**Product:** a small motorised pan-tilt bracket that aims a camera or sensor from a robot.

**Who and why**
- Robot builders, schools and small labs need to point a light camera by remote command.
- Sold with two of our stock standard-size servos.

**Volume and price**
- 1,500 a year.
- Middle-priced: cost matters, but so does a tidy look.

**Movement**
- Pan at least 160°.
- Tilt at least 140°; 180° would be welcome.
- 60° in 0.2 s or less, unloaded.

**Load and duty**
- Camera up to 0.4 kg, centre of mass 40 mm above its mounting surface, held at any angle while powered.
- Short moves, then minutes of holding.
- Servo outputs are not made for side load and must not take it alone.

**Size and mass** (without camera and leads)
- At most 110 mm above the host's mounting face and 55 mm below it, at any tilt.
- Turns within a 125 mm circle.
- At most 280 g with servos.

**Must fit**
- Servo: body 40 × 20 mm; flange holes 48 × 10 mm; 24-tooth spline, 5.76 mm over the teeth, M3 centre thread; 0.63 N·m stall and 0.17 s per 60° at 6 V; 180° travel; programmable end points.
- Host: 6-32 fixings in groups of four, at 45° on a 38.1 mm circle, groups 38.1 mm apart. The space below the mounting face is open between the fixings.
- Camera: 1/4-20 socket head cap screw from below, head 6.35 mm high, with a choice of positions.

**Use and service**
- Indoors, dry, 0 to 40 °C. Mounted upright.
- Either servo can be replaced with hand tools.

The designer's answer:

**What the camera asks of two small servos**

The tilt axis is the hard one. A 0.4 kg camera weighs 3.9 N. If its mounting surface lies 28.9 mm from the tilt axis, its centre of mass is 68.9 mm out, and at 90° of tilt the servo must hold 3.9 × 68.9 = 270 N·mm. That is 43% of the 630 N·mm stall torque.

This settles the drive. Gearing up 2:1 would double the sweep but leave 315 N·mm at stall, so the camera would use 86% of it. Gearing down 2:1 would leave only 90° of travel. I drive both axes 1:1 from the splines, which keeps the servo's speed and adds no gear backlash.

The same 270 N·mm also tips the whole head sideways on its pan joint. That shapes the pan joint.

**Keeping the tipping load off the pan spline**

The easy layout bolts the pan servo straight under a fixed plate, with a bearing on top. The bearing would then run into the servo's output boss, which is 13 mm across and too wide for the 12.7 mm bore. Lifted just clear of the boss, it would sit level with the engaged spline, and the two would have no lever against tipping. So I hang the servo on four stock 15.9 mm standoffs. A long hub carries the drive up through the bearing, and the two supports are now 13.1 mm apart: 270 / 13.1 = 21 N. A second bearing would relieve the spline further, but it would add height and fight the servo's own output bearing for alignment.

The hub's journal is 12.67 mm in a 12.70 mm bore and slides freely along it. The hub's height is set only where its socket floor seats on the end of the spline, clamped by an M3 screw. Its flange stands 4.65 mm above the bearing, so errors in sheet and standoffs cannot jam it. The price is that the servo output carries the weight. Camera and head together are under 6.4 N, even if I count the whole product's 246 g as moving.

The pan bearing has nothing above it to retain it, so a press fit must hold it. ABS would relax under that fit, so the seat is in an aluminium mount. The bearing measures 3.18 mm under its flange, which is the thickness of 1/8 inch sheet.

**Where to put the tilt servo**

The tilt servo lies between two uprights, with its output through one of them and a flanged bearing in the other. The uprights are 31.75 mm apart, the length of a stock standoff that I use as a brace. The servo needs 29.9 mm from flange face to case screw heads, so it fits.

Its angle is a real choice. Laid flat, it makes the lowest head, but the top plate would meet the upright after about 19° of forward tilt. Stood on end, it clears the plate but needs the axis at least 42.9 mm above the underside of the rotating base. At 45° the axis sits at 38.8 mm, and the plate swings 64° forward and 100° back. I take the slant: it meets the tilt target with a head 4 mm lower, though it gives up forward tilt.

The middle of that swing is not level. I fit the tilt horn one spline tooth back, 360 / 24 = 15°, so the stops lie 79° and 85° from the servo's neutral. The end points are programmed 3° inside the stops, so the servo does not stall against the uprights.

**A cradle that can be put on**

A one-piece U-bracket would have fewer pieces, but it must push 3.6 mm onto a spline at one side and slide onto an axle at the other. I split it into two cheeks and a top plate. Each cheek goes on along the axis, then the plate drops over their tabs and closes the frame.

The brace crosses under the top plate. A 4.76 mm standoff leaves 6.9 mm there, so the 6.35 mm camera screw head passes. Three 6.5 mm holes give a choice of camera position.

**Seven flat plates and four metal pieces**

At 1,500 a year, seven moulds for seven different plates would not pay. I cut all seven from 6 mm black ABS sheet by laser, then drill the small holes in jigs. ABS gives off hydrogen cyanide under the laser and its edges melt, so fume extraction and a tidy edge must be settled with the cutter before release. Laser cutting asks for through profiles and one thickness. Bending does not set the thickness; the edge screws do. A 2.3 mm pilot in a 6 mm edge leaves 1.85 mm each side, while 3 mm sheet would leave 0.35 mm. Tabs have 0.3 mm of play in their slots and carry the shear, and the screws hold the joints shut.

Hub and horn are turned from 6061 aluminium, with broached sockets that end in an undercut for the chips. The stub axle is turned from hexagon bar. The bearing mount is laser-cut, then reamed. Servos, bearings, standoffs, spacer, inserts and screws are bought.

**Order of assembly**

1. Set the inserts in the pan plate, press the pan bearing into its mount and screw the mount down.
2. Fit the standoffs, drop the hub through the bearing and push the pan servo up into it. The hub centres the servo before its screws are tightened. Fit the centre screw.
3. Screw the tilt base to the hub with the servo at neutral.
4. Fit the bearing upright, then the servo upright with its servo screws left loose, then the brace.
5. Screw the horn to the drive cheek, fit both to the spline one tooth back and drive the second centre screw. Slide in the idler cheek with its axle and spacer.
6. Fit the top plate. Tilt it 45° back and tighten the servo screws through the access holes, now that the servo has found the axis.

Machine screws that bear on ABS are run in only snug, 0.2 N·m for 6-32. Locking patches keep them there.

**Check against the brief**

- Pan 160°: met, 180°, given a slack loop in the tilt lead.
- Tilt 140°: met, 158° between end points. A tall screw head under the front camera hole meets the servo at about 59° forward, so the end point moves to 57° and 154° remains.
- Tilt 180°: missed. The stops are 164° apart, set by the uprights and the top plate's width. To reach 180°, at least the plate and its cheeks must be narrower.
- Speed: met, 0.17 s per 60° unloaded at 6 V, against 0.2 s.
- Camera 0.4 kg: met for torque. The camera takes 43% of stall over the middle hole and 44% over the front one, and the top plate's own weight about 1% more. Servo heating during minutes at 90° is to be tested. Without power only gear friction holds it.
- Side load: each axis has a bearing, so no output takes it alone. The tilt spline carries about half the camera's 3.9 N. The pan spline still sees 21 N from tipping, and the output also carries the weight. Both are to be tested, above all if the stock servo's output has no ball race.
- Height: met, 97 mm above the mounting face at the worst tilt and 45.8 mm below it, where 110 and 55 mm are allowed.
- Turning circle: met, under 111 mm of the permitted 125 mm.
- Mass: met, 246 g estimated; the limit is 280 g.
- Host: met. Eight spare holes suit a pan axis over a group's centre or midway between two groups.
- Camera screw: met as drawn, with 0.5 mm to spare and no room for a washer. Play in the screw holes can take 0.2 mm of that, so cutting errors in cheeks and uprights must together stay within the other 0.3 mm. The tilt servo leaves no room for a straight key under the middle or rear hole, so the top plate comes off to fit a camera there.
- Servo replacement: met with hand tools, but the pan servo's centre screw is reached only after the tilt servo comes off.
- Indoor use, 0 to 40 °C: to be tested with the camera held at the warm end.
- Cost: not costed. Cut, turned and bought pieces must be priced at 1,500 a year before release.

One more limit: hung upside down, the head would hang on the pan centre screw, and the pan bearing would stay in only by its press fit. I design for upright mounting.

design.py (build123d, millimetres) builds the pieces and their assembly, and ends with product, the parts list, where each made piece names the folder of its shop programs. Its other words: bodies: what moves as one, the first standing still; joins: how the copies of a body hold; joints: a tree, each at 0 in the pose drawn; holds_by: the pair that keeps a setting, or hand, or load; stops: copies that meet at the end of a range; cables: drawn only; order: each copy with the way it comes from, and how far; show: about six seconds of the product at work; stands: false if it is held, hung or bolted down; mounted: what a wall, door or bench holds; carries: the load of its use; yearly: how many are made in a year; spec: the ratings, loads, sizes and flows of such a product; tolerances: datums, sizes and fits that matter, by piece.

FILE: design.py
"""Direct-drive pan-tilt mount for two standard servos."""
from math import acos, asin, atan2, cos, degrees, hypot, radians, sin, sqrt

from build123d import *


PAN, TILT = 66, 41

# Sheet and holes
T = 6.0
PLAY = 0.3                      # tab in slot
CORNER_R = 3.0
THREAD, PITCH, TAP_DRILL = 3.5, 0.794, 2.7      # 6-32 UNC
CLEAR = 3.7                     # passes a 6-32 screw
TAPPING, TAPPING_PITCH = 2.9, 1.06      # No. 4 (ST2.9) tapping screw
TAPPING_CLEAR = 3.1
PILOT, PILOT_DEPTH = 2.3, 8.0   # for the tapping screws
ACCESS = 5.0                    # passes the 4.5 mm shank of a PH1 screwdriver
EDGE = 0.3                      # chamfer on turned pieces

# Standard servo, measured from its underside and its output axis
SERVO_L, SERVO_W, SERVO_H, SERVO_MID = 39.8, 19.8, 33.3, 10.0
LUG_L, LUG_W, LUG_T, LUG_TOP = 53.8, 18.6, 2.5, 29.3
SERVO_HOLES = [(SERVO_MID + x, y) for x in (-24, 24) for y in (-5, 5)]      # 48 x 10 pattern
COVER_END, COVER_W, COVER_TOP, BOSS_TOP = 24.0, 18.0, 37.0, 38.0
SEAMS, SEAM = (3.0, 23.5), 0.2  # where the bottom cover and the gear cover meet the body
PAD_X, PAD_T = 12.0, 0.5        # raised pad on the gear cover
PANEL_L, PANEL_H, PANEL_Z, PANEL_T = 36.6, 20.5, 1.0, 0.2       # raised panel on one side
CASE_SCREWS = [(SERVO_MID + x, y) for x in (-17.5, 17.5) for y in (-7.5, 7.5)]
CASE_SCREW_SEAT, CASE_SCREW_HEAD = 0.8, 1.4
LEAD_X, LEAD_Z, WIRE = -11.4, 4.0, 1.2      # where the three wires leave the grommet
SWEEP = 180                     # between the servo's own stops
SHAFT_D, STOP_Z, STOP_ARC = 6.0, 30.0, 30       # output shaft and its stop lug

# Standard 24-tooth servo spline, 5.76 over the teeth, with an M3 centre hole; the sockets push on size for size
TEETH, SPLINE_D, SPLINE_ROOT, SPLINE_TOP = 24, 5.76, 5.2, 41.9
SOCKET_D, LEAD_IN_D = 5.25, 5.9         # the broach's pilot hole, and the chamfer at its mouth
BOSS_GAP = 0.3                  # hub and horn seat on the spline's end, and stand this clear of the servo's boss
SPLINE_Z = BOSS_TOP + BOSS_GAP  # mouth of the sockets
SOCKET_DEPTH = SPLINE_TOP - SPLINE_Z

# Flanged inch ball bearings: bore, outside, width, flange diameter, flange thickness
PAN_BORE, PAN_OD, PAN_W, PAN_FLANGE_D, PAN_FLANGE_T = 12.7, 19.05, 3.97, 20.8, 0.79     # R1212 with a flange
TILT_BORE, TILT_OD, TILT_W, TILT_FLANGE_D, TILT_FLANGE_T = 6.35, 12.7, 4.76, 13.9, 1.14     # FR188ZZ
JOURNAL_D, AXLE_D = PAN_BORE - 0.03, TILT_BORE - 0.02       # f7: both slide into their bearings

# Pan plate; its spare holes match the 38.1 mm channel pattern
PLATE_L, PLATE_W, PLATE_R = 75.8, 36.6, 5.0
CHANNEL = 38.1
SQUARE = CHANNEL / 2 / sqrt(2)
MOUNT_HOLES = [(x, y) for x in (-SQUARE, SQUARE) for y in (-SQUARE, SQUARE)]
SPARE_HOLES = [(side * x, y) for side in (-1, 1) for x in (CHANNEL - SQUARE, CHANNEL / 2 + SQUARE) for y in (-SQUARE, SQUARE)]
PLATE_BORE = 16.0
INSERT_HOLE, INSERT_L = 5.05, 3.8       # for 6-32 heat-set inserts under the bearing mount

# Bearing mount
MOUNT_W, MOUNT_T, MOUNT_D, ARM_W, ARM_R = 33.6, 3.18, 24.0, 8.8, 3.5
MOUNT_SEAT = PAN_OD - 0.02      # reamed H6 on this size, which lies within N7; the bearing is pressed in down to its flange
SEAT_LEAD_D = 19.4              # chamfer of the seat
HEAD_RELIEF = 7.3               # clears two standoff screws

# Stock round standoffs: 1/4 x 5/8 inch, 6-32, for the pan servo; 3/16 x 1-1/4 inch, 4-40, as the brace
STANDOFF_D, STANDOFF_L = 6.35, 15.9
BRACE_D, BRACE_L = 4.76, 31.75  # slim, to leave room for the camera screw's head
BRACE_THREAD, BRACE_PITCH, BRACE_DEPTH, BRACE_CLEAR = 2.85, 0.635, 9.5, 3.0

# Stub axle; its hexagon collar seats it on the cheek and takes a 1/2 inch spanner
AXLE_L, AXLE_THREAD, AXLE_DRILL = 12.7, 7.0, 9.5
COLLAR_AF, COLLAR_D, COLLAR_L, COLLAR_EDGE = 12.7, 14.8, 4.6, 1.2

# Hub and horn: four 6-32 holes on the 19.56 mm hub pattern
FLANGE_D, FLANGE_T, HUB_PCD = 25.4, 5.08, 19.56
HUB_HOLES = [(HUB_PCD / 2 * cos(radians(a)), HUB_PCD / 2 * sin(radians(a))) for a in (45, 135, 225, 315)]
HUB_L, HUB_BORE = 26.6, 8.0     # the hub's plain journal floats in the pan bearing, which takes up the sheet's tolerance
HORN_BOSS, CENTRE_CLEAR, CENTRE_BORE, LEDGE = 10.0, 3.2, 7.0, 2.0       # a centre screw clamps each ledge on its spline's end
RELIEF_D, RELIEF_W = 6.2, 0.8   # undercut at the floor of each socket, where the broach's chips break off

# Tilt base and uprights; the uprights are drawn about the tilt axis, +x to the front
BASE_W, BASE_TAB = 43.4, 12.5
BASE_BORE = 8.0
AXIS_H = 38.8                   # tilt axis above the base's underside
FOOT_W, FOOT_RIM = 50.0, 3.2
SLANT, TAIL_L, TAIL_W = 45, 38.8, 26.6
CROWN_D = 38.1                  # round top
BACK_X = 15.0                   # the back is cut away above the foot, to let the top plate swing past upright
WINDOW_PLAY, NOTCH_L, NOTCH_W = 0.8, 52.4, 2.6
BRACE_AT = (-3.0, 13.3)         # along and across the servo; a camera screw's head, up to 6.5 high, passes over it
TILT_SEAT = TILT_OD - 0.06      # the bearing is captive between its flange and the spacer

# Cheeks, spacer and top plate
CHEEK_D, CHEEK_W, CHEEK_TAB, CHEEK_BORE = 45.8, 45.4, 12.2, 12.7
CHEEK_TOP, CHEEK_SHOULDER = 22.9, 18.0
THIN_D, THIN_BORE, THIN_T, END_PLAY = 9.5, 6.5, 3.18, 0.3       # stock nylon spacer
TOP_L, TOP_W = 79.4, 50.8
PAYLOAD_D, PAYLOAD_Y = 6.5, (-20.0, 0.0, 10.2)                  # for a 1/4-20 camera screw
SINK_D, FLAT_HEAD_D = 6.1, 5.5

# Screw lengths
SCREW_L, SHORT_SCREW_L, FOOT_SCREW_L, TRUSS_SCREW_L, TOP_SCREW_L = 11.1, 7.9, 12.7, 9.5, 13
CENTRE_SCREW_L, CASE_SCREW_L = 8, 26
WASHER_D, WASHER_BORE, WASHER_T = 7.0, 3.2, 1.0     # keep the truss screws' tips inside the upright

# Heights and spans that follow
SERVO_Z = CASE_SCREW_HEAD - CASE_SCREW_SEAT
PLATE_Z = SERVO_Z + LUG_TOP + STANDOFF_L
MOUNT_Z = PLATE_Z + T
BEARING_Z = MOUNT_Z + MOUNT_T + PAN_FLANGE_T - PAN_W
HUB_Z = SERVO_Z + SPLINE_Z
JOURNAL_L = HUB_L - FLANGE_T
BASE_Z = HUB_Z + HUB_L
AXIS_Z = BASE_Z + AXIS_H
INNER = BRACE_L / 2             # the uprights' faces, from the pan axis
OUTER = INNER + T
CHEEK_X = OUTER + TILT_FLANGE_T + END_PLAY + THIN_T + COLLAR_L
HORN_X = INNER + SPLINE_Z - LUG_TOP
HORN_L = CHEEK_X - HORN_X
FOOT_Y = T / 2 - AXIS_H         # middle of the base, on an upright
TOP_SCREWS = [(side * (CHEEK_X + T / 2), 0) for side in (-1, 1)]
KNEE_Y = FOOT_W / 2 - TAIL_L / cos(radians(SLANT))      # top of an upright's foot
HEEL = (FOOT_W / 2 - CORNER_R, CORNER_R - KNEE_Y)       # centre of its rear corner, behind and below the tilt axis
UP = (Align.CENTER, Align.CENTER, Align.MIN)

# Tilt from level until the top plate meets the uprights: 64 degrees forward and 100 back
TILT_DOWN = degrees(atan2(CHEEK_TOP, TOP_W / 2) - asin(TAIL_W / 2 / hypot(CHEEK_TOP, TOP_W / 2))) + SLANT
TILT_BACK = 90 + degrees(acos((TOP_W / 2 + CORNER_R) / hypot(*HEEL)) - atan2(*HEEL))
TILT_NEUTRAL = -360 / TEETH     # the horn goes on one tooth back, so that the servo's neutral lies in the middle of that swing


def slanted(along, across):
    """A point on an upright, given along and across the slanted servo."""
    c, s = cos(radians(SLANT)), sin(radians(SLANT))
    return along * c + across * s, across * c - along * s


TILT_SERVO_HOLES = [slanted(x, y) for x, y in SERVO_HOLES]
BRACE_HOLE = slanted(*BRACE_AT)
IDLER_ACCESS = [(y, -x) for x, y in SERVO_HOLES[:2]]


def spline_outline():
    """Corners of the spline, tip and root in turn."""
    radii = [SPLINE_D / 2, SPLINE_ROOT / 2] * TEETH
    return [(r * cos(radians(180 * i / TEETH)), r * sin(radians(180 * i / TEETH))) for i, r in enumerate(radii)]


def make_pan_plate():
    with BuildPart() as plate:
        with BuildSketch():
            RectangleRounded(PLATE_L, PLATE_W, PLATE_R)
            Circle(PLATE_BORE / 2, mode=Mode.SUBTRACT)
        extrude(amount=T)
        with Locations(*SPARE_HOLES, *SERVO_HOLES):
            Hole(CLEAR / 2)
        with Locations(*MOUNT_HOLES):
            Hole(INSERT_HOLE / 2)
    return plate.part


def make_bearing_mount():
    with BuildPart() as mount:
        with BuildSketch() as outline:
            Circle(MOUNT_D / 2)
            for angle in (45, -45):
                Rectangle(2 * MOUNT_W, ARM_W, rotation=angle)
            Rectangle(MOUNT_W, MOUNT_W, mode=Mode.INTERSECT)
            fillet([v for v in outline.vertices() if hypot(v.X, v.Y) < MOUNT_D / 2 + 0.1 and abs(v.Y) > 1], ARM_R)
            with Locations(*SERVO_HOLES[:2]):
                Circle(HEAD_RELIEF / 2, mode=Mode.SUBTRACT)
        extrude(amount=MOUNT_T)
        with Locations((0, 0, MOUNT_T)):
            CounterSinkHole(MOUNT_SEAT / 2, SEAT_LEAD_D / 2, counter_sink_angle=90)
        with Locations(*MOUNT_HOLES):
            Hole(CLEAR / 2)
    return mount.part


def rod(diameter, length, edge=EDGE):
    with BuildPart() as bar:
        Cylinder(diameter / 2, length, align=UP)
        chamfer(bar.edges().filter_by(GeomType.CIRCLE), edge)
    return bar.part


def make_stub_axle():
    with BuildPart() as axle:
        with Locations((0, 0, AXLE_L - COLLAR_L)):
            add(rod(COLLAR_D, COLLAR_L, COLLAR_EDGE))
        with BuildSketch():
            RegularPolygon(COLLAR_AF / 2, 6, major_radius=False)
        extrude(amount=AXLE_L, mode=Mode.INTERSECT)
        add(rod(AXLE_D, AXLE_L))
        with Locations((0, 0, AXLE_L)):
            Hole(THREAD / 2, AXLE_THREAD)
            Hole(TAP_DRILL / 2, AXLE_DRILL)
    return axle.part


def spline_socket():
    """The room that hub and horn leave for the spline: teeth, pilot hole, lead-in and undercut."""
    with BuildPart() as socket:
        with BuildSketch():
            Polygon(*spline_outline(), align=None)
            Circle(SOCKET_D / 2)
        extrude(amount=SOCKET_DEPTH)
        Cone(LEAD_IN_D / 2, LEAD_IN_D / 2 - 1, 1, align=UP)
        with Locations((0, 0, SOCKET_DEPTH - RELIEF_W)):
            Cylinder(RELIEF_D / 2, RELIEF_W, align=UP)
    return socket.part


def make_shaft_hub():
    with BuildPart() as hub:
        Cylinder(JOURNAL_D / 2, JOURNAL_L, align=UP)
        with Locations((0, 0, JOURNAL_L)):
            Cylinder(FLANGE_D / 2, FLANGE_T, align=UP)
        rims = hub.edges().filter_by(GeomType.CIRCLE)
        chamfer(rims.group_by(SortBy.RADIUS)[-1] + rims.group_by(Axis.Z)[0], EDGE)
        add(spline_socket(), mode=Mode.SUBTRACT)
        with Locations((0, 0, HUB_L)):
            CounterBoreHole(CENTRE_CLEAR / 2, HUB_BORE / 2, HUB_L - SOCKET_DEPTH - LEDGE)
            with Locations(*HUB_HOLES):
                Hole(THREAD / 2, FLANGE_T)
    return hub.part


def make_horn():
    with BuildPart() as horn:
        Cylinder(HORN_BOSS / 2, HORN_L, align=UP)
        with Locations((0, 0, HORN_L - FLANGE_T)):
            Cylinder(FLANGE_D / 2, FLANGE_T, align=UP)
        rims = horn.edges().filter_by(GeomType.CIRCLE)
        chamfer(rims.group_by(SortBy.RADIUS)[-1] + rims.group_by(Axis.Z)[0], EDGE)
        add(spline_socket(), mode=Mode.SUBTRACT)
        with Locations((0, 0, HORN_L)):
            CounterBoreHole(CENTRE_CLEAR / 2, CENTRE_BORE / 2, HORN_L - SOCKET_DEPTH - LEDGE)
        with Locations(*HUB_HOLES):
            Hole(THREAD / 2)
    return horn.part


def make_tilt_base():
    with BuildPart() as base:
        with BuildSketch():
            Rectangle(2 * INNER, BASE_W)
            with GridLocations(0, BASE_W - BASE_TAB, 1, 2):
                Rectangle(2 * OUTER, BASE_TAB)
            Circle(BASE_BORE / 2, mode=Mode.SUBTRACT)
        extrude(amount=T)
        with Locations(*HUB_HOLES):
            Hole(CLEAR / 2)
        with Locations(*[Plane((side * INNER, 0, T / 2), z_dir=(side, 0, 0)) for side in (-1, 1)]):
            Hole(PILOT / 2, PILOT_DEPTH)
    return base.part


def upright():
    """What both uprights share: outline, foot slots, and the holes for the foot screw and the brace."""
    sole = -AXIS_H - FOOT_RIM
    with BuildPart() as plate:
        with BuildSketch() as outline:
            Polygon((-FOOT_W / 2, sole), (FOOT_W / 2, sole), (FOOT_W / 2, KNEE_Y), slanted(TAIL_L, TAIL_W / 2),
                    slanted(0, TAIL_W / 2), (-BACK_X, 0), (-BACK_X, KNEE_Y), (-FOOT_W / 2, KNEE_Y), align=None)
            with Locations(Rot(Z=-90)):
                Circle(CROWN_D / 2)
            fillet(outline.vertices(), CORNER_R)
            with Locations((0, FOOT_Y)), GridLocations(BASE_W - BASE_TAB, 0, 2, 1):
                Rectangle(BASE_TAB + PLAY, T + PLAY, mode=Mode.SUBTRACT)
        extrude(amount=T)
        with Locations((0, FOOT_Y)):
            Hole(TAPPING_CLEAR / 2)
        with Locations(BRACE_HOLE):
            Hole(BRACE_CLEAR / 2)
    return plate.part


def make_servo_upright():
    with BuildPart() as plate:
        add(upright())
        with BuildSketch(), Locations(slanted(SERVO_MID, 0)):
            Rectangle(SERVO_L + WINDOW_PLAY, SERVO_W + WINDOW_PLAY, rotation=-SLANT)
            Rectangle(NOTCH_L, NOTCH_W, rotation=-SLANT)
        extrude(amount=T, mode=Mode.SUBTRACT)
        with Locations(*TILT_SERVO_HOLES):
            Hole(PILOT / 2)
    return plate.part


def make_bearing_upright():
    with BuildPart() as plate:
        add(upright())
        Hole(TILT_SEAT / 2)
        with Locations(*TILT_SERVO_HOLES):
            Hole(ACCESS / 2)
    return plate.part


def cheek():
    """What both cheeks share: a disc with two tabs and a pilot hole between them."""
    with BuildPart() as plate:
        with BuildSketch():
            Circle(CHEEK_D / 2)
            Polygon((0, CHEEK_SHOULDER - CHEEK_W / 2), (CHEEK_W / 2, CHEEK_SHOULDER), (CHEEK_W / 2, CHEEK_TOP + T),
                    (-CHEEK_W / 2, CHEEK_TOP + T), (-CHEEK_W / 2, CHEEK_SHOULDER), align=None)
            with Locations((0, CHEEK_TOP + T)):
                Rectangle(CHEEK_W - 2 * CHEEK_TAB, 2 * T, mode=Mode.SUBTRACT)
        extrude(amount=T)
        with Locations(Plane((0, CHEEK_TOP, T / 2), z_dir=(0, 1, 0))):
            Hole(PILOT / 2, PILOT_DEPTH)
    return plate.part


def make_drive_cheek():
    with BuildPart() as plate:
        add(cheek())
        Hole(CHEEK_BORE / 2)
        with Locations(*HUB_HOLES):
            Hole(CLEAR / 2)
    return plate.part


def make_idler_cheek():
    with BuildPart() as plate:
        add(cheek())
        Hole(CLEAR / 2)
        with Locations(*IDLER_ACCESS):
            Hole(ACCESS / 2)
    return plate.part


def make_top_plate():
    with BuildPart() as plate:
        with BuildSketch():
            RectangleRounded(TOP_L, TOP_W, CORNER_R)
            with GridLocations(2 * CHEEK_X + T, CHEEK_W - CHEEK_TAB, 2, 2):
                Rectangle(T + PLAY, CHEEK_TAB + PLAY, mode=Mode.SUBTRACT)
        extrude(amount=T)
        with Locations(*[(0, y) for y in PAYLOAD_Y]):
            Hole(PAYLOAD_D / 2)
        with Locations(*[(x, y, T) for x, y in TOP_SCREWS]):
            CounterSinkHole(TAPPING_CLEAR / 2, SINK_D / 2, counter_sink_angle=90)
    return plate.part


# Bought pieces

def ring(outside, bore, width):
    with BuildPart() as part:
        Cylinder(outside / 2, width, align=UP)
        Hole(bore / 2)
    return part.part


def make_standoff():
    with BuildPart() as standoff:
        add(rod(STANDOFF_D, STANDOFF_L))
        Hole(THREAD / 2)
    return standoff.part


def make_cross_brace():
    with BuildPart() as brace:
        add(rod(BRACE_D, BRACE_L, 0.1))
        with Locations(Plane.XY.offset(BRACE_L), -Plane.XY):
            Hole(BRACE_THREAD / 2, BRACE_DEPTH)
    return brace.part


def inner_ring(bore, outside, width):
    wall = (outside - bore) / 4
    with BuildPart() as part:
        add(ring(bore + wall, bore, width))
        chamfer(part.edges().filter_by(GeomType.CIRCLE).group_by(SortBy.RADIUS)[0], 0.2)
        with Locations((0, 0, width / 2)):
            Torus((bore + wall) / 2, wall / 3)
    return part.part


def outer_ring(bore, outside, width, flange_d, flange_t):
    """Outer ring with its flange on top and both shields."""
    wall = (outside - bore) / 4
    with BuildPart() as part:
        Cylinder(outside / 2, width, align=UP)
        with Locations((0, 0, width - flange_t)):
            Cylinder(flange_d / 2, flange_t, align=UP)
        with Locations(Plane.XY.offset(width), -Plane.XY):
            CounterBoreHole((bore + wall) / 2, (outside - wall) / 2, 0.3)
        with Locations((0, 0, width / 2)):
            Torus((bore + wall) / 2, wall / 3, mode=Mode.SUBTRACT)
    return part.part


def make_servo_case():
    with BuildPart() as case:
        with BuildSketch(), Locations((SERVO_MID, 0)):
            RectangleRounded(SERVO_L, SERVO_W, 1.5)
        extrude(amount=SERVO_H)
        chamfer(case.edges().group_by(Axis.Z)[-1], 0.4)
        # seams of the two covers, and the side panel
        with BuildSketch(*[Plane.XY.offset(z) for z in SEAMS]), Locations((SERVO_MID, 0)):
            Rectangle(SERVO_L + 1, SERVO_W + 1)
            RectangleRounded(SERVO_L - 2 * SEAM, SERVO_W - 2 * SEAM, 1.5, mode=Mode.SUBTRACT)
        extrude(amount=SEAM, mode=Mode.SUBTRACT)
        with Locations((SERVO_MID, SERVO_W / 2, PANEL_Z)):
            Box(PANEL_L, 2 * PANEL_T, PANEL_H, align=UP)
        # mounting lugs with open holes, and their ribs
        with BuildSketch(Plane.XY.offset(LUG_TOP)):
            with Locations((SERVO_MID, 0)):
                RectangleRounded(LUG_L, LUG_W, 2)
            with Locations(*SERVO_HOLES):
                Circle(2.1, mode=Mode.SUBTRACT)
            with Locations(*[(x + (2 if x > 0 else -2), y) for x, y in SERVO_HOLES]):
                Rectangle(4, 2.6, mode=Mode.SUBTRACT)
        extrude(amount=-LUG_T)
        with BuildSketch(Plane.XZ), Locations((SERVO_MID, LUG_TOP)):
            Trapezoid(NOTCH_L - 1, 2.2, 21, align=(Align.CENTER, Align.MIN))
        extrude(amount=0.8, both=True)
        # gear cover with its pad, the boss of its first gear pin, and the output boss
        with BuildSketch(Plane.XY.offset(SERVO_H)):
            Circle(COVER_W / 2)
            Rectangle(COVER_END, COVER_W, align=(Align.MIN, Align.CENTER))
        extrude(amount=COVER_TOP - SERVO_H)
        chamfer(case.edges().group_by(Axis.Z)[-1], 0.4)
        with Locations((PAD_X, 0, COVER_TOP)):
            Box(COVER_END - PAD_X - 0.6, COVER_W - 1.2, PAD_T, align=(Align.MIN, Align.CENTER, Align.MIN))
        with Locations((COVER_END - 1, 0, SERVO_H)):
            Cylinder(4.5, COVER_TOP - SERVO_H - 1, align=UP)
        Cylinder(6.5, BOSS_TOP, align=UP)
        # lead grommet
        with Locations((LEAD_X, 0, LEAD_Z)):
            Box(3, 4.4, 3, align=(Align.MIN, Align.CENTER, Align.CENTER))
        # seats of the case screws, open to the corners
        with Locations(*CASE_SCREWS):
            Box(5, 5, CASE_SCREW_SEAT, align=UP, mode=Mode.SUBTRACT)
            Cylinder(1, LUG_TOP, align=UP, mode=Mode.SUBTRACT)
        # bearing of the output shaft and the track of its stop lug
        with Locations((0, 0, STOP_Z)):
            Cylinder(SHAFT_D / 2 + 0.03, BOSS_TOP, align=UP, mode=Mode.SUBTRACT)
        add(stop_sector(6.2, SWEEP + STOP_ARC, 2.1), mode=Mode.SUBTRACT)
    return case.part


def stop_sector(radius, arc, height):
    with BuildPart() as sector:
        with BuildSketch(Plane.XZ.rotated((0, 0, -arc / 2))), Locations((0, STOP_Z)):
            Rectangle(radius, height, align=Align.MIN)
        revolve(axis=Axis.Z, revolution_arc=arc)
    return sector.part


def make_servo_output():
    with BuildPart() as shaft:
        with Locations((0, 0, STOP_Z)):
            Cylinder(SHAFT_D / 2, BOSS_TOP - STOP_Z, align=UP)
        add(stop_sector(6, STOP_ARC, 2))
        with BuildSketch(Plane.XY.offset(BOSS_TOP)):
            Polygon(*spline_outline(), align=None)
        extrude(amount=SPLINE_TOP - BOSS_TOP)
        with Locations((0, 0, SPLINE_TOP)):
            Hole(1.5, 7.5)
    return shaft.part


def make_servo_plug():
    with BuildPart() as plug:
        Box(7.9, 14, 2.6, align=(Align.CENTER, Align.MIN, Align.MIN))
        with Locations((0, 14, 1.3)), GridLocations(2.54, 0, 3, 1):
            Box(1, 12, 1, mode=Mode.SUBTRACT)
    return plug.part


def cross_recess(top, width):
    with BuildPart() as recess:
        for plane in (Plane.XZ, Plane.YZ):
            with BuildSketch(plane):
                Polygon((-width / 2, top), (-width / 8, top - width / 2), (width / 8, top - width / 2), (width / 2, top), align=None)
            extrude(amount=width / 9, both=True)
    return recess.part


def pan_screw(d, length, head_d, head_h, tip=0.0):
    """Pan or truss head screw with a cross recess; a tapping screw has a pointed tip."""
    with BuildPart() as screw:
        with BuildSketch(Plane.XZ):
            with BuildLine():
                Polyline((head_d / 5, head_h), (0, head_h), (0, -length), (d / 4 if tip else d / 2 - 0.3, -length),
                         (d / 2, (tip or 0.3) - length), (d / 2, 0), (head_d / 2, 0), (head_d / 2, head_h / 2))
                RadiusArc((head_d / 2, head_h / 2), (head_d / 5, head_h), -head_d / 2)
            make_face()
        revolve(axis=Axis.Z)
        add(cross_recess(head_h, 0.56 * head_d), mode=Mode.SUBTRACT)
    return screw.part

def flat_screw(d, length, head_d, tip):
    with BuildPart() as screw:
        with BuildSketch(Plane.XZ):
            Polygon((0, 0), (0, -length), (d / 4, -length), (d / 2, tip - length), (d / 2, (d - head_d) / 2), (head_d / 2, 0), align=None)
        revolve(axis=Axis.Z)
        add(cross_recess(0, 0.56 * head_d), mode=Mode.SUBTRACT)
    return screw.part


# Frames. On the head, x is the tilt axis and -y the front; drive and idle look outward from the middle of that axis.
flip = Rot(X=180)
head = Rot(Z=PAN)
axis = head * Pos(0, 0, AXIS_Z)
cradle = axis * Rot(X=TILT)
drive = Plane((0, 0, 0), x_dir=(0, -1, 0), z_dir=(-1, 0, 0)).location
idle = Plane((0, 0, 0), x_dir=(0, 1, 0), z_dir=(1, 0, 0)).location
side = axis * drive
pan_servo = Pos(0, 0, SERVO_Z)
tilt_servo = side * Pos(0, 0, INNER - LUG_TOP) * Rot(Z=-SLANT)
PLUGS = [(-16, 34, 0), (-7, 38, 0)]

if __name__ == "__main__":
    case, output, plug, standoff = make_servo_case(), make_servo_output(), make_servo_plug(), make_standoff()
    screw, short_screw = [pan_screw(THREAD, length, 6.8, 2.3) for length in (SCREW_L, SHORT_SCREW_L)]
    insert = ring(INSERT_HOLE, THREAD, INSERT_L)
    washer = ring(WASHER_D, WASHER_BORE, WASHER_T)
    foot_screw = pan_screw(TAPPING, FOOT_SCREW_L, 5.5, 2.0, tip=1.5)
    truss_screw = pan_screw(TAPPING, TRUSS_SCREW_L, 6.5, 1.7, tip=1.0)
    top_screw = flat_screw(TAPPING, TOP_SCREW_L, FLAT_HEAD_D, tip=1.5)
    brace_screw = pan_screw(BRACE_THREAD, SCREW_L, 5.5, 2.0)
    centre_screw = pan_screw(3, CENTRE_SCREW_L, 5.6, 2.4)
    case_screw = pan_screw(2, CASE_SCREW_L, 3.8, CASE_SCREW_HEAD)
    tilt_bearing = axis * idle * Pos(0, 0, OUTER + TILT_FLANGE_T - TILT_W)
    assembly = Compound(children=[
        Pos(0, 0, PLATE_Z) * make_pan_plate(),  # Pan plate-1
        Pos(0, 0, MOUNT_Z) * make_bearing_mount(),  # Bearing mount-1
        Pos(0, 0, BEARING_Z) * outer_ring(PAN_BORE, PAN_OD, PAN_W, PAN_FLANGE_D, PAN_FLANGE_T),  # Pan bearing outer ring-1
        Pos(0, 0, BEARING_Z) * inner_ring(PAN_BORE, PAN_OD, PAN_W),  # Pan bearing inner ring-1
        *[Pos(x, y, PLATE_Z - STANDOFF_L) * standoff for x, y in SERVO_HOLES],  # Standoff
        pan_servo * case,  # Servo case-1
        pan_servo * head * output,  # Servo output-1
        head * Pos(0, 0, HUB_Z) * make_shaft_hub(),  # Shaft hub-1
        head * Pos(0, 0, BASE_Z) * make_tilt_base(),  # Tilt base-1
        side * Pos(0, 0, INNER) * make_servo_upright(),  # Servo upright-1
        side * Pos(0, 0, -OUTER) * make_bearing_upright(),  # Bearing upright-1
        side * Pos(*BRACE_HOLE, -INNER) * make_cross_brace(),  # Cross brace-1
        tilt_bearing * outer_ring(TILT_BORE, TILT_OD, TILT_W, TILT_FLANGE_D, TILT_FLANGE_T),  # Tilt bearing outer ring-1
        tilt_bearing * inner_ring(TILT_BORE, TILT_OD, TILT_W),  # Tilt bearing inner ring-1
        tilt_servo * case,  # Servo case-2
        tilt_servo * Rot(Z=TILT_NEUTRAL - TILT) * output,  # Servo output-2
        cradle * drive * Pos(0, 0, HORN_X) * make_horn(),  # Horn-1
        cradle * drive * Pos(0, 0, CHEEK_X) * make_drive_cheek(),  # Drive cheek-1
        cradle * idle * Pos(0, 0, CHEEK_X) * make_idler_cheek(),  # Idler cheek-1
        cradle * idle * Pos(0, 0, CHEEK_X - AXLE_L) * make_stub_axle(),  # Stub axle-1
        cradle * idle * Pos(0, 0, CHEEK_X - COLLAR_L - THIN_T) * ring(THIN_D, THIN_BORE, THIN_T),  # Thin spacer-1
        cradle * Pos(0, 0, CHEEK_TOP) * make_top_plate(),  # Top plate-1
        *[Pos(x, y, MOUNT_Z - INSERT_L) * insert for x, y in MOUNT_HOLES],  # Insert
        *[Pos(x, y, MOUNT_Z + MOUNT_T) * short_screw for x, y in MOUNT_HOLES],  # Short screw
        *[pan_servo * Pos(x, y, LUG_TOP - LUG_T) * flip * short_screw for x, y in SERVO_HOLES],  # Short screw
        *[Pos(x, y, MOUNT_Z) * screw for x, y in SERVO_HOLES],  # Screw
        *[head * Pos(x, y, BASE_Z + T) * screw for x, y in HUB_HOLES],  # Screw
        side * Pos(*BRACE_HOLE, OUTER) * brace_screw,  # Brace screw-1
        side * Pos(*BRACE_HOLE, -OUTER) * flip * brace_screw,  # Brace screw-2
        *[cradle * drive * Pos(x, y, CHEEK_X + T) * screw for x, y in HUB_HOLES],  # Screw
        cradle * idle * Pos(0, 0, CHEEK_X + T) * screw,  # Screw-13
        *[axis * way * Pos(0, FOOT_Y, OUTER) * foot_screw for way in (drive, idle)],  # Foot screw
        *[tilt_servo * Pos(x, y, LUG_TOP - LUG_T) * flip * washer for x, y in SERVO_HOLES],  # Washer
        *[tilt_servo * Pos(x, y, LUG_TOP - LUG_T - WASHER_T) * flip * truss_screw for x, y in SERVO_HOLES],  # Truss screw
        *[cradle * Pos(x, y, CHEEK_TOP + T - (SINK_D - FLAT_HEAD_D) / 2) * top_screw for x, y in TOP_SCREWS],  # Top screw
        cradle * drive * Pos(0, 0, HORN_X + SOCKET_DEPTH + LEDGE) * centre_screw,  # Centre screw-1
        head * Pos(0, 0, HUB_Z + SOCKET_DEPTH + LEDGE) * centre_screw,  # Centre screw-2
        *[servo * Pos(x, y, CASE_SCREW_SEAT) * flip * case_screw for servo in (pan_servo, tilt_servo) for x, y in CASE_SCREWS],  # Case screw
        *[Pos(place) * plug for place in PLUGS],  # Servo plug
    ])


def copies(name, first, last):
    return [f"{name}-{n}" for n in range(first, last + 1)]


def point(frame, *xyz):
    return [round(v, 3) for v in (frame * Pos(*xyz)).position]


def way(frame, *xyz):
    return [round(v, 6) for v in (frame * Pos(*xyz)).position - frame.position]


def made(folder, material, finish):
    return {"folder": folder, "material": material, "finish": finish}


def bought_screw(name, finish, d, pitch, length, start=0):
    return {"bought": name, "material": "steel", "finish": finish,
            "threads": [{"male": True, "d": d, "pitch": pitch, "from": [0, 0, -start], "to": [0, 0, -length]}]}


def bought_standoff(name, d, pitch, *spans):
    return {"bought": name, "material": ALUMINIUM, "finish": "aluminium",
            "threads": [{"male": False, "d": d, "pitch": pitch, "from": [0, 0, a], "to": [0, 0, b]} for a, b in spans]}


def servo_steps(n, frame):
    # a servo is bought whole, with its case screws, lead and plug already on it
    return [{"put": [f"Servo case-{n}", f"Servo output-{n}"]},
            {"put": copies("Case screw", 4 * n - 3, 4 * n), "from": way(frame, 0, 0, -1), "travel": 30}]


def leads(k):
    """Wire k (-1, 0, 1) of each servo's lead; the tilt lead lies on the base, under the top plate's swing, and hangs in a loop."""
    ends = [["frame", [x + k * WIRE, y, z + 1.3], [0, 1, 0]] for x, y, z in PLUGS]
    return [[["frame", point(pan_servo, LEAD_X, k * WIRE, LEAD_Z), [-1, 0, 0]],
             ["frame", [LEAD_X - 3.5 + k * WIRE, 6, LEAD_Z], [0, 1, 0]], ends[0]],
            [["head", point(tilt_servo, LEAD_X, k * WIRE, LEAD_Z), way(tilt_servo, -1, 0, 0)],
             ["head", point(axis, 10 + k * WIRE, 16.5, 3), [0, 0, -1]],
             ["head", point(axis, 10 + k * WIRE, 13, -24), [0, 0, -1]],
             ["head", point(axis, 10 + k * WIRE, 19, -32), way(axis, 0, 1, 0)],
             ["head", point(axis, 10 + k * WIRE, 38, -32), way(axis, 0, 1, 0)],
             ["frame", [-26 + k * WIRE, 78, 40], [0, 0, -1]],
             ["frame", [PLUGS[1][0] + k * WIRE, 26, 10], [0, 0, -1]], ends[1]]]


BLACK, ALUMINIUM = "#232225 plastic", "aluminium 6061-T6"
SERVO = "standard digital servo, 4.8 to 6 V, 0.63 N m, 180 degrees with programmable end points, 24-tooth spline"
PAN_BEARING = {"bought": "flanged ball bearing FR1212ZZ, 12.7 x 19.05 x 3.97, radial play 13 to 20 microns", "material": "steel", "finish": "steel"}
TILT_BEARING = {"bought": "flanged ball bearing FR188ZZ, 6.35 x 12.7 x 4.76", "material": "steel", "finish": "steel"}
ABOVE, BELOW, DRIVE, IDLE, TOP = [0, 0, 1], [0, 0, -1], way(axis, -1, 0, 0), way(axis, 1, 0, 0), way(cradle, 0, 0, 1)
PAN_RANGE = [-SWEEP / 2 - PAN, SWEEP / 2 - PAN]
# the tilt servo's end points are programmed 3 degrees inside these stops, so that no pulse stalls it on the uprights
# (7 degrees forward when a tall screw head stands under the front payload hole)
TILT_RANGE = [round(-TILT_BACK - TILT, 2), round(TILT_DOWN - TILT, 2)]
STALL = 630                     # N mm, of the servos fitted, at 6 V
PAYLOAD, PAYLOAD_H = 4.5, 40

product = {
    "name": "Pan-tilt servo mount",
    "yearly": 1500,
    "pieces": {
        "Pan plate": made("pan_plate", "ABS", BLACK),
        "Tilt base": made("tilt_base", "ABS", BLACK),
        "Servo upright": made("servo_upright", "ABS", BLACK),
        "Bearing upright": made("bearing_upright", "ABS", BLACK),
        "Drive cheek": made("drive_cheek", "ABS", BLACK),
        "Idler cheek": made("idler_cheek", "ABS", BLACK),
        "Top plate": made("top_plate", "ABS", BLACK),
        "Bearing mount": made("bearing_mount", ALUMINIUM, "aluminium"),
        "Shaft hub": made("shaft_hub", ALUMINIUM, "aluminium"),
        "Horn": made("horn", ALUMINIUM, "aluminium"),
        "Stub axle": made("stub_axle", ALUMINIUM, "aluminium"),
        "Standoff": bought_standoff("round standoff 1/4 x 5/8 inch, tapped 6-32", THREAD, PITCH, (0, STANDOFF_L)),
        "Cross brace": bought_standoff("round standoff 3/16 x 1-1/4 inch, tapped 4-40", BRACE_THREAD, BRACE_PITCH,
                                       (0, BRACE_DEPTH), (BRACE_L, BRACE_L - BRACE_DEPTH)),
        "Thin spacer": {"bought": "nylon spacer 6.5 x 9.5 x 3.18", "material": "PA6", "finish": BLACK},
        "Servo case": {"bought": SERVO, "material": "PBT-GF30", "finish": BLACK, "grams": 40,
                       "threads": [{"male": False, "d": 2, "pitch": 0.4, "from": [x, y, SERVO_H - 13], "to": [x, y, LUG_TOP]} for x, y in CASE_SCREWS]},
        "Servo output": {"bought": SERVO, "material": "PA6-GF30", "finish": BLACK, "grams": 1,
                         "threads": [{"male": False, "d": 3, "pitch": 0.5, "from": [0, 0, SPLINE_TOP], "to": [0, 0, SPLINE_TOP - 7.1]}]},
        "Servo plug": {"bought": "3-pin servo plug, 2.54 mm pitch", "material": "PA6", "finish": BLACK, "grams": 0.5},
        "Pan bearing outer ring": PAN_BEARING, "Pan bearing inner ring": PAN_BEARING,
        "Tilt bearing outer ring": TILT_BEARING, "Tilt bearing inner ring": TILT_BEARING,
        "Insert": {"bought": "knurled brass heat-set insert 6-32 x 0.150", "material": "brass", "finish": "brass",
                   "threads": [{"male": False, "d": THREAD, "pitch": PITCH, "from": [0, 0, INSERT_L], "to": [0, 0, 0]}]},
        "Washer": {"bought": "nylon washer 3.2 x 7 x 1", "material": "PA6", "finish": BLACK},
        # machine screws that bear on the sheet are only run in snug (6-32: 0.2 N m, 4-40: 0.07); their patches keep them
        "Screw": bought_screw("6-32 x 7/16 pan head screw, cross recess, locking patch", "zinc steel", THREAD, PITCH, SCREW_L),
        "Short screw": bought_screw("6-32 x 5/16 pan head screw, cross recess, locking patch", "zinc steel", THREAD, PITCH, SHORT_SCREW_L),
        "Brace screw": bought_screw("4-40 x 7/16 pan head screw, cross recess, locking patch", "zinc steel", BRACE_THREAD, BRACE_PITCH, SCREW_L),
        "Foot screw": bought_screw("No. 4 x 1/2 pan head tapping screw", "blackened steel", TAPPING, -TAPPING_PITCH, FOOT_SCREW_L),
        "Truss screw": bought_screw("No. 4 x 3/8 truss head tapping screw", "blackened steel", TAPPING, -TAPPING_PITCH, TRUSS_SCREW_L),
        "Top screw": bought_screw("countersunk tapping screw ST2.9 x 13, ISO 7050", "blackened steel", TAPPING, -TAPPING_PITCH, TOP_SCREW_L, 1.3),
        "Centre screw": bought_screw("M3 x 8 pan head screw, cross recess, locking patch", "zinc steel", 3, 0.5, CENTRE_SCREW_L),
        "Case screw": bought_screw("servo case screw M2 x 26, pan head", "zinc steel", 2, 0.4, CASE_SCREW_L),
    },
    "bodies": {
        "frame": ["Pan plate-1"],
        "head": ["Servo output-1", "Shaft hub-1", "Pan bearing inner ring-1", "Centre screw-2", "Tilt base-1", "Servo upright-1",
                 "Bearing upright-1", "Cross brace-1", "Tilt bearing outer ring-1", "Servo case-2", *copies("Screw", 5, 8),
                 *copies("Brace screw", 1, 2), *copies("Foot screw", 1, 2), *copies("Washer", 1, 4), *copies("Truss screw", 1, 4),
                 *copies("Case screw", 5, 8)],
        "cradle": ["Servo output-2", "Horn-1", "Centre screw-1", "Drive cheek-1", "Idler cheek-1", "Stub axle-1", "Thin spacer-1",
                   "Tilt bearing inner ring-1", "Top plate-1", *copies("Screw", 9, 13), *copies("Top screw", 1, 2)],
    },
    "joins": [["Pan bearing outer ring-1", "Bearing mount-1", "press"], ["Tilt bearing outer ring-1", "Bearing upright-1", "press"],
              *[[name, "Pan plate-1", "press"] for name in copies("Insert", 1, 4)]],    # pressed in hot
    "tolerances": {"Bearing mount": {"features": [{"at": [0, 0, MOUNT_T / 2], "size": "H6"}]}},
    # a servo holds its setting with its motor while pulses come, and only by gear friction without them
    "joints": [
        {"name": "pan", "type": "hinge", "on": "frame", "moves": "head", "at": [0, 0, BEARING_Z], "axis": ABOVE,
         "range": PAN_RANGE, "holds_by": ["Servo output-1", "Servo case-1"]},
        {"name": "tilt", "type": "hinge", "on": "head", "moves": "cradle", "at": [0, 0, AXIS_Z], "axis": IDLE,
         "range": TILT_RANGE, "holds_by": ["Servo output-2", "Servo case-2"]},
    ],
    "stops": [
        *[{"joint": "pan", "at": end, "between": ["Servo output-1", "Servo case-1"]} for end in PAN_RANGE],
        *[{"joint": "tilt", "at": end, "between": ["Top plate-1", "Servo upright-1"]} for end in TILT_RANGE],
    ],
    "cables": [{"d": WIRE, "finish": f"{colour} plastic", "through": path}
               for k, colour in ((-1, "black"), (0, "red"), (1, "yellow")) for path in leads(k)],
    "order": [
        {"put": ["Pan plate-1"]},
        {"put": copies("Insert", 1, 4), "from": ABOVE, "travel": 10},
        {"group": "mount", "steps": [
            {"put": ["Bearing mount-1"]},
            {"put": ["Pan bearing outer ring-1", "Pan bearing inner ring-1"], "from": ABOVE, "travel": 10}]},
        {"put": ["@mount"], "from": ABOVE, "travel": 15},
        {"put": copies("Short screw", 1, 4), "from": ABOVE, "travel": 15},
        {"put": copies("Standoff", 1, 4), "from": BELOW, "travel": 15},
        {"put": copies("Screw", 1, 4), "from": ABOVE, "travel": 15},
        {"put": ["Shaft hub-1"], "from": ABOVE, "travel": 25},      # the hub centres the servo before its screws are tightened
        {"group": "pan servo", "steps": servo_steps(1, pan_servo)},
        {"put": ["@pan servo"], "from": BELOW, "travel": 25},
        {"put": copies("Short screw", 5, 8), "from": BELOW, "travel": 35},
        {"put": ["Centre screw-2"], "from": ABOVE, "travel": 35},
        {"put": ["Tilt base-1"], "from": ABOVE, "travel": 15},      # square to the pan plate while the servo is powered to neutral
        {"put": copies("Screw", 5, 8), "from": ABOVE, "travel": 15},
        {"group": "bearing side", "steps": [
            {"put": ["Bearing upright-1"]},
            {"put": ["Tilt bearing outer ring-1", "Tilt bearing inner ring-1"], "from": IDLE, "travel": 10}]},
        {"put": ["@bearing side"], "from": IDLE, "travel": 25},
        {"put": ["Foot screw-2"], "from": IDLE, "travel": 20},
        {"group": "servo side", "steps": [
            *servo_steps(2, tilt_servo),
            {"put": ["Servo upright-1"], "from": DRIVE, "travel": 20},
            {"put": copies("Washer", 1, 4), "from": IDLE, "travel": 35},
            # left loose here, and tightened last through the access holes, with the top plate tilted 45 degrees back
            {"put": copies("Truss screw", 1, 4), "from": IDLE, "travel": 35}]},
        {"put": ["@servo side"], "from": DRIVE, "travel": 55},
        {"put": ["Cross brace-1"], "from": TOP, "travel": 20},
        {"put": ["Brace screw-1", "Foot screw-1"], "from": DRIVE, "travel": 20},
        {"put": ["Brace screw-2"], "from": IDLE, "travel": 20},
        {"group": "drive cheek", "steps": [
            {"put": ["Drive cheek-1"]},
            {"put": ["Horn-1"], "from": IDLE, "travel": 10},
            {"put": copies("Screw", 9, 12), "from": DRIVE, "travel": 15}]},
        {"put": ["@drive cheek"], "from": DRIVE, "travel": 20},     # one tooth back from level while the servo is powered to neutral
        {"put": ["Centre screw-1"], "from": DRIVE, "travel": 20},
        {"group": "idler cheek", "steps": [
            {"put": ["Idler cheek-1"]},
            {"put": ["Stub axle-1"], "from": DRIVE, "travel": 10},
            {"put": ["Screw-13"], "from": IDLE, "travel": 15},
            {"put": ["Thin spacer-1"], "from": DRIVE, "travel": 15}]},
        {"put": ["@idler cheek"], "from": IDLE, "travel": 25},
        {"put": ["Top plate-1"], "from": TOP, "travel": 20},
        {"put": copies("Top screw", 1, 2), "from": TOP, "travel": 20},
        {"put": copies("Servo plug", 1, 2), "from": [0, 1, 0], "travel": 20},
    ],
    "show": [
        {"move": {"tilt": -TILT}, "seconds": 0.8},
        {"move": {"pan": -125}, "seconds": 1.5},
        {"move": {"tilt": -110}, "seconds": 1.0},
        {"move": {"pan": -PAN, "tilt": 20}, "seconds": 1.6},
        {"move": {"pan": 0, "tilt": 0}, "seconds": 1.1},
    ],
    "carries": [{"on": ["Top plate-1"], "newtons": 8.9}],
    "stands": False,
    "mounted": ["Pan plate-1"],
    "spec": {"volts": 6, "grams": 246,
             "work": [{"drive": "tilt", "by": "motor", "out": "tilt", "travel": round(TILT_DOWN + TILT_BACK),
                       "newtons": round(PAYLOAD * (CHEEK_TOP + T + PAYLOAD_H)), "rated": STALL}],
             "loads": [{"joint": joint, "newton_metres": 1.26} for joint in ("pan", "tilt")]},
}
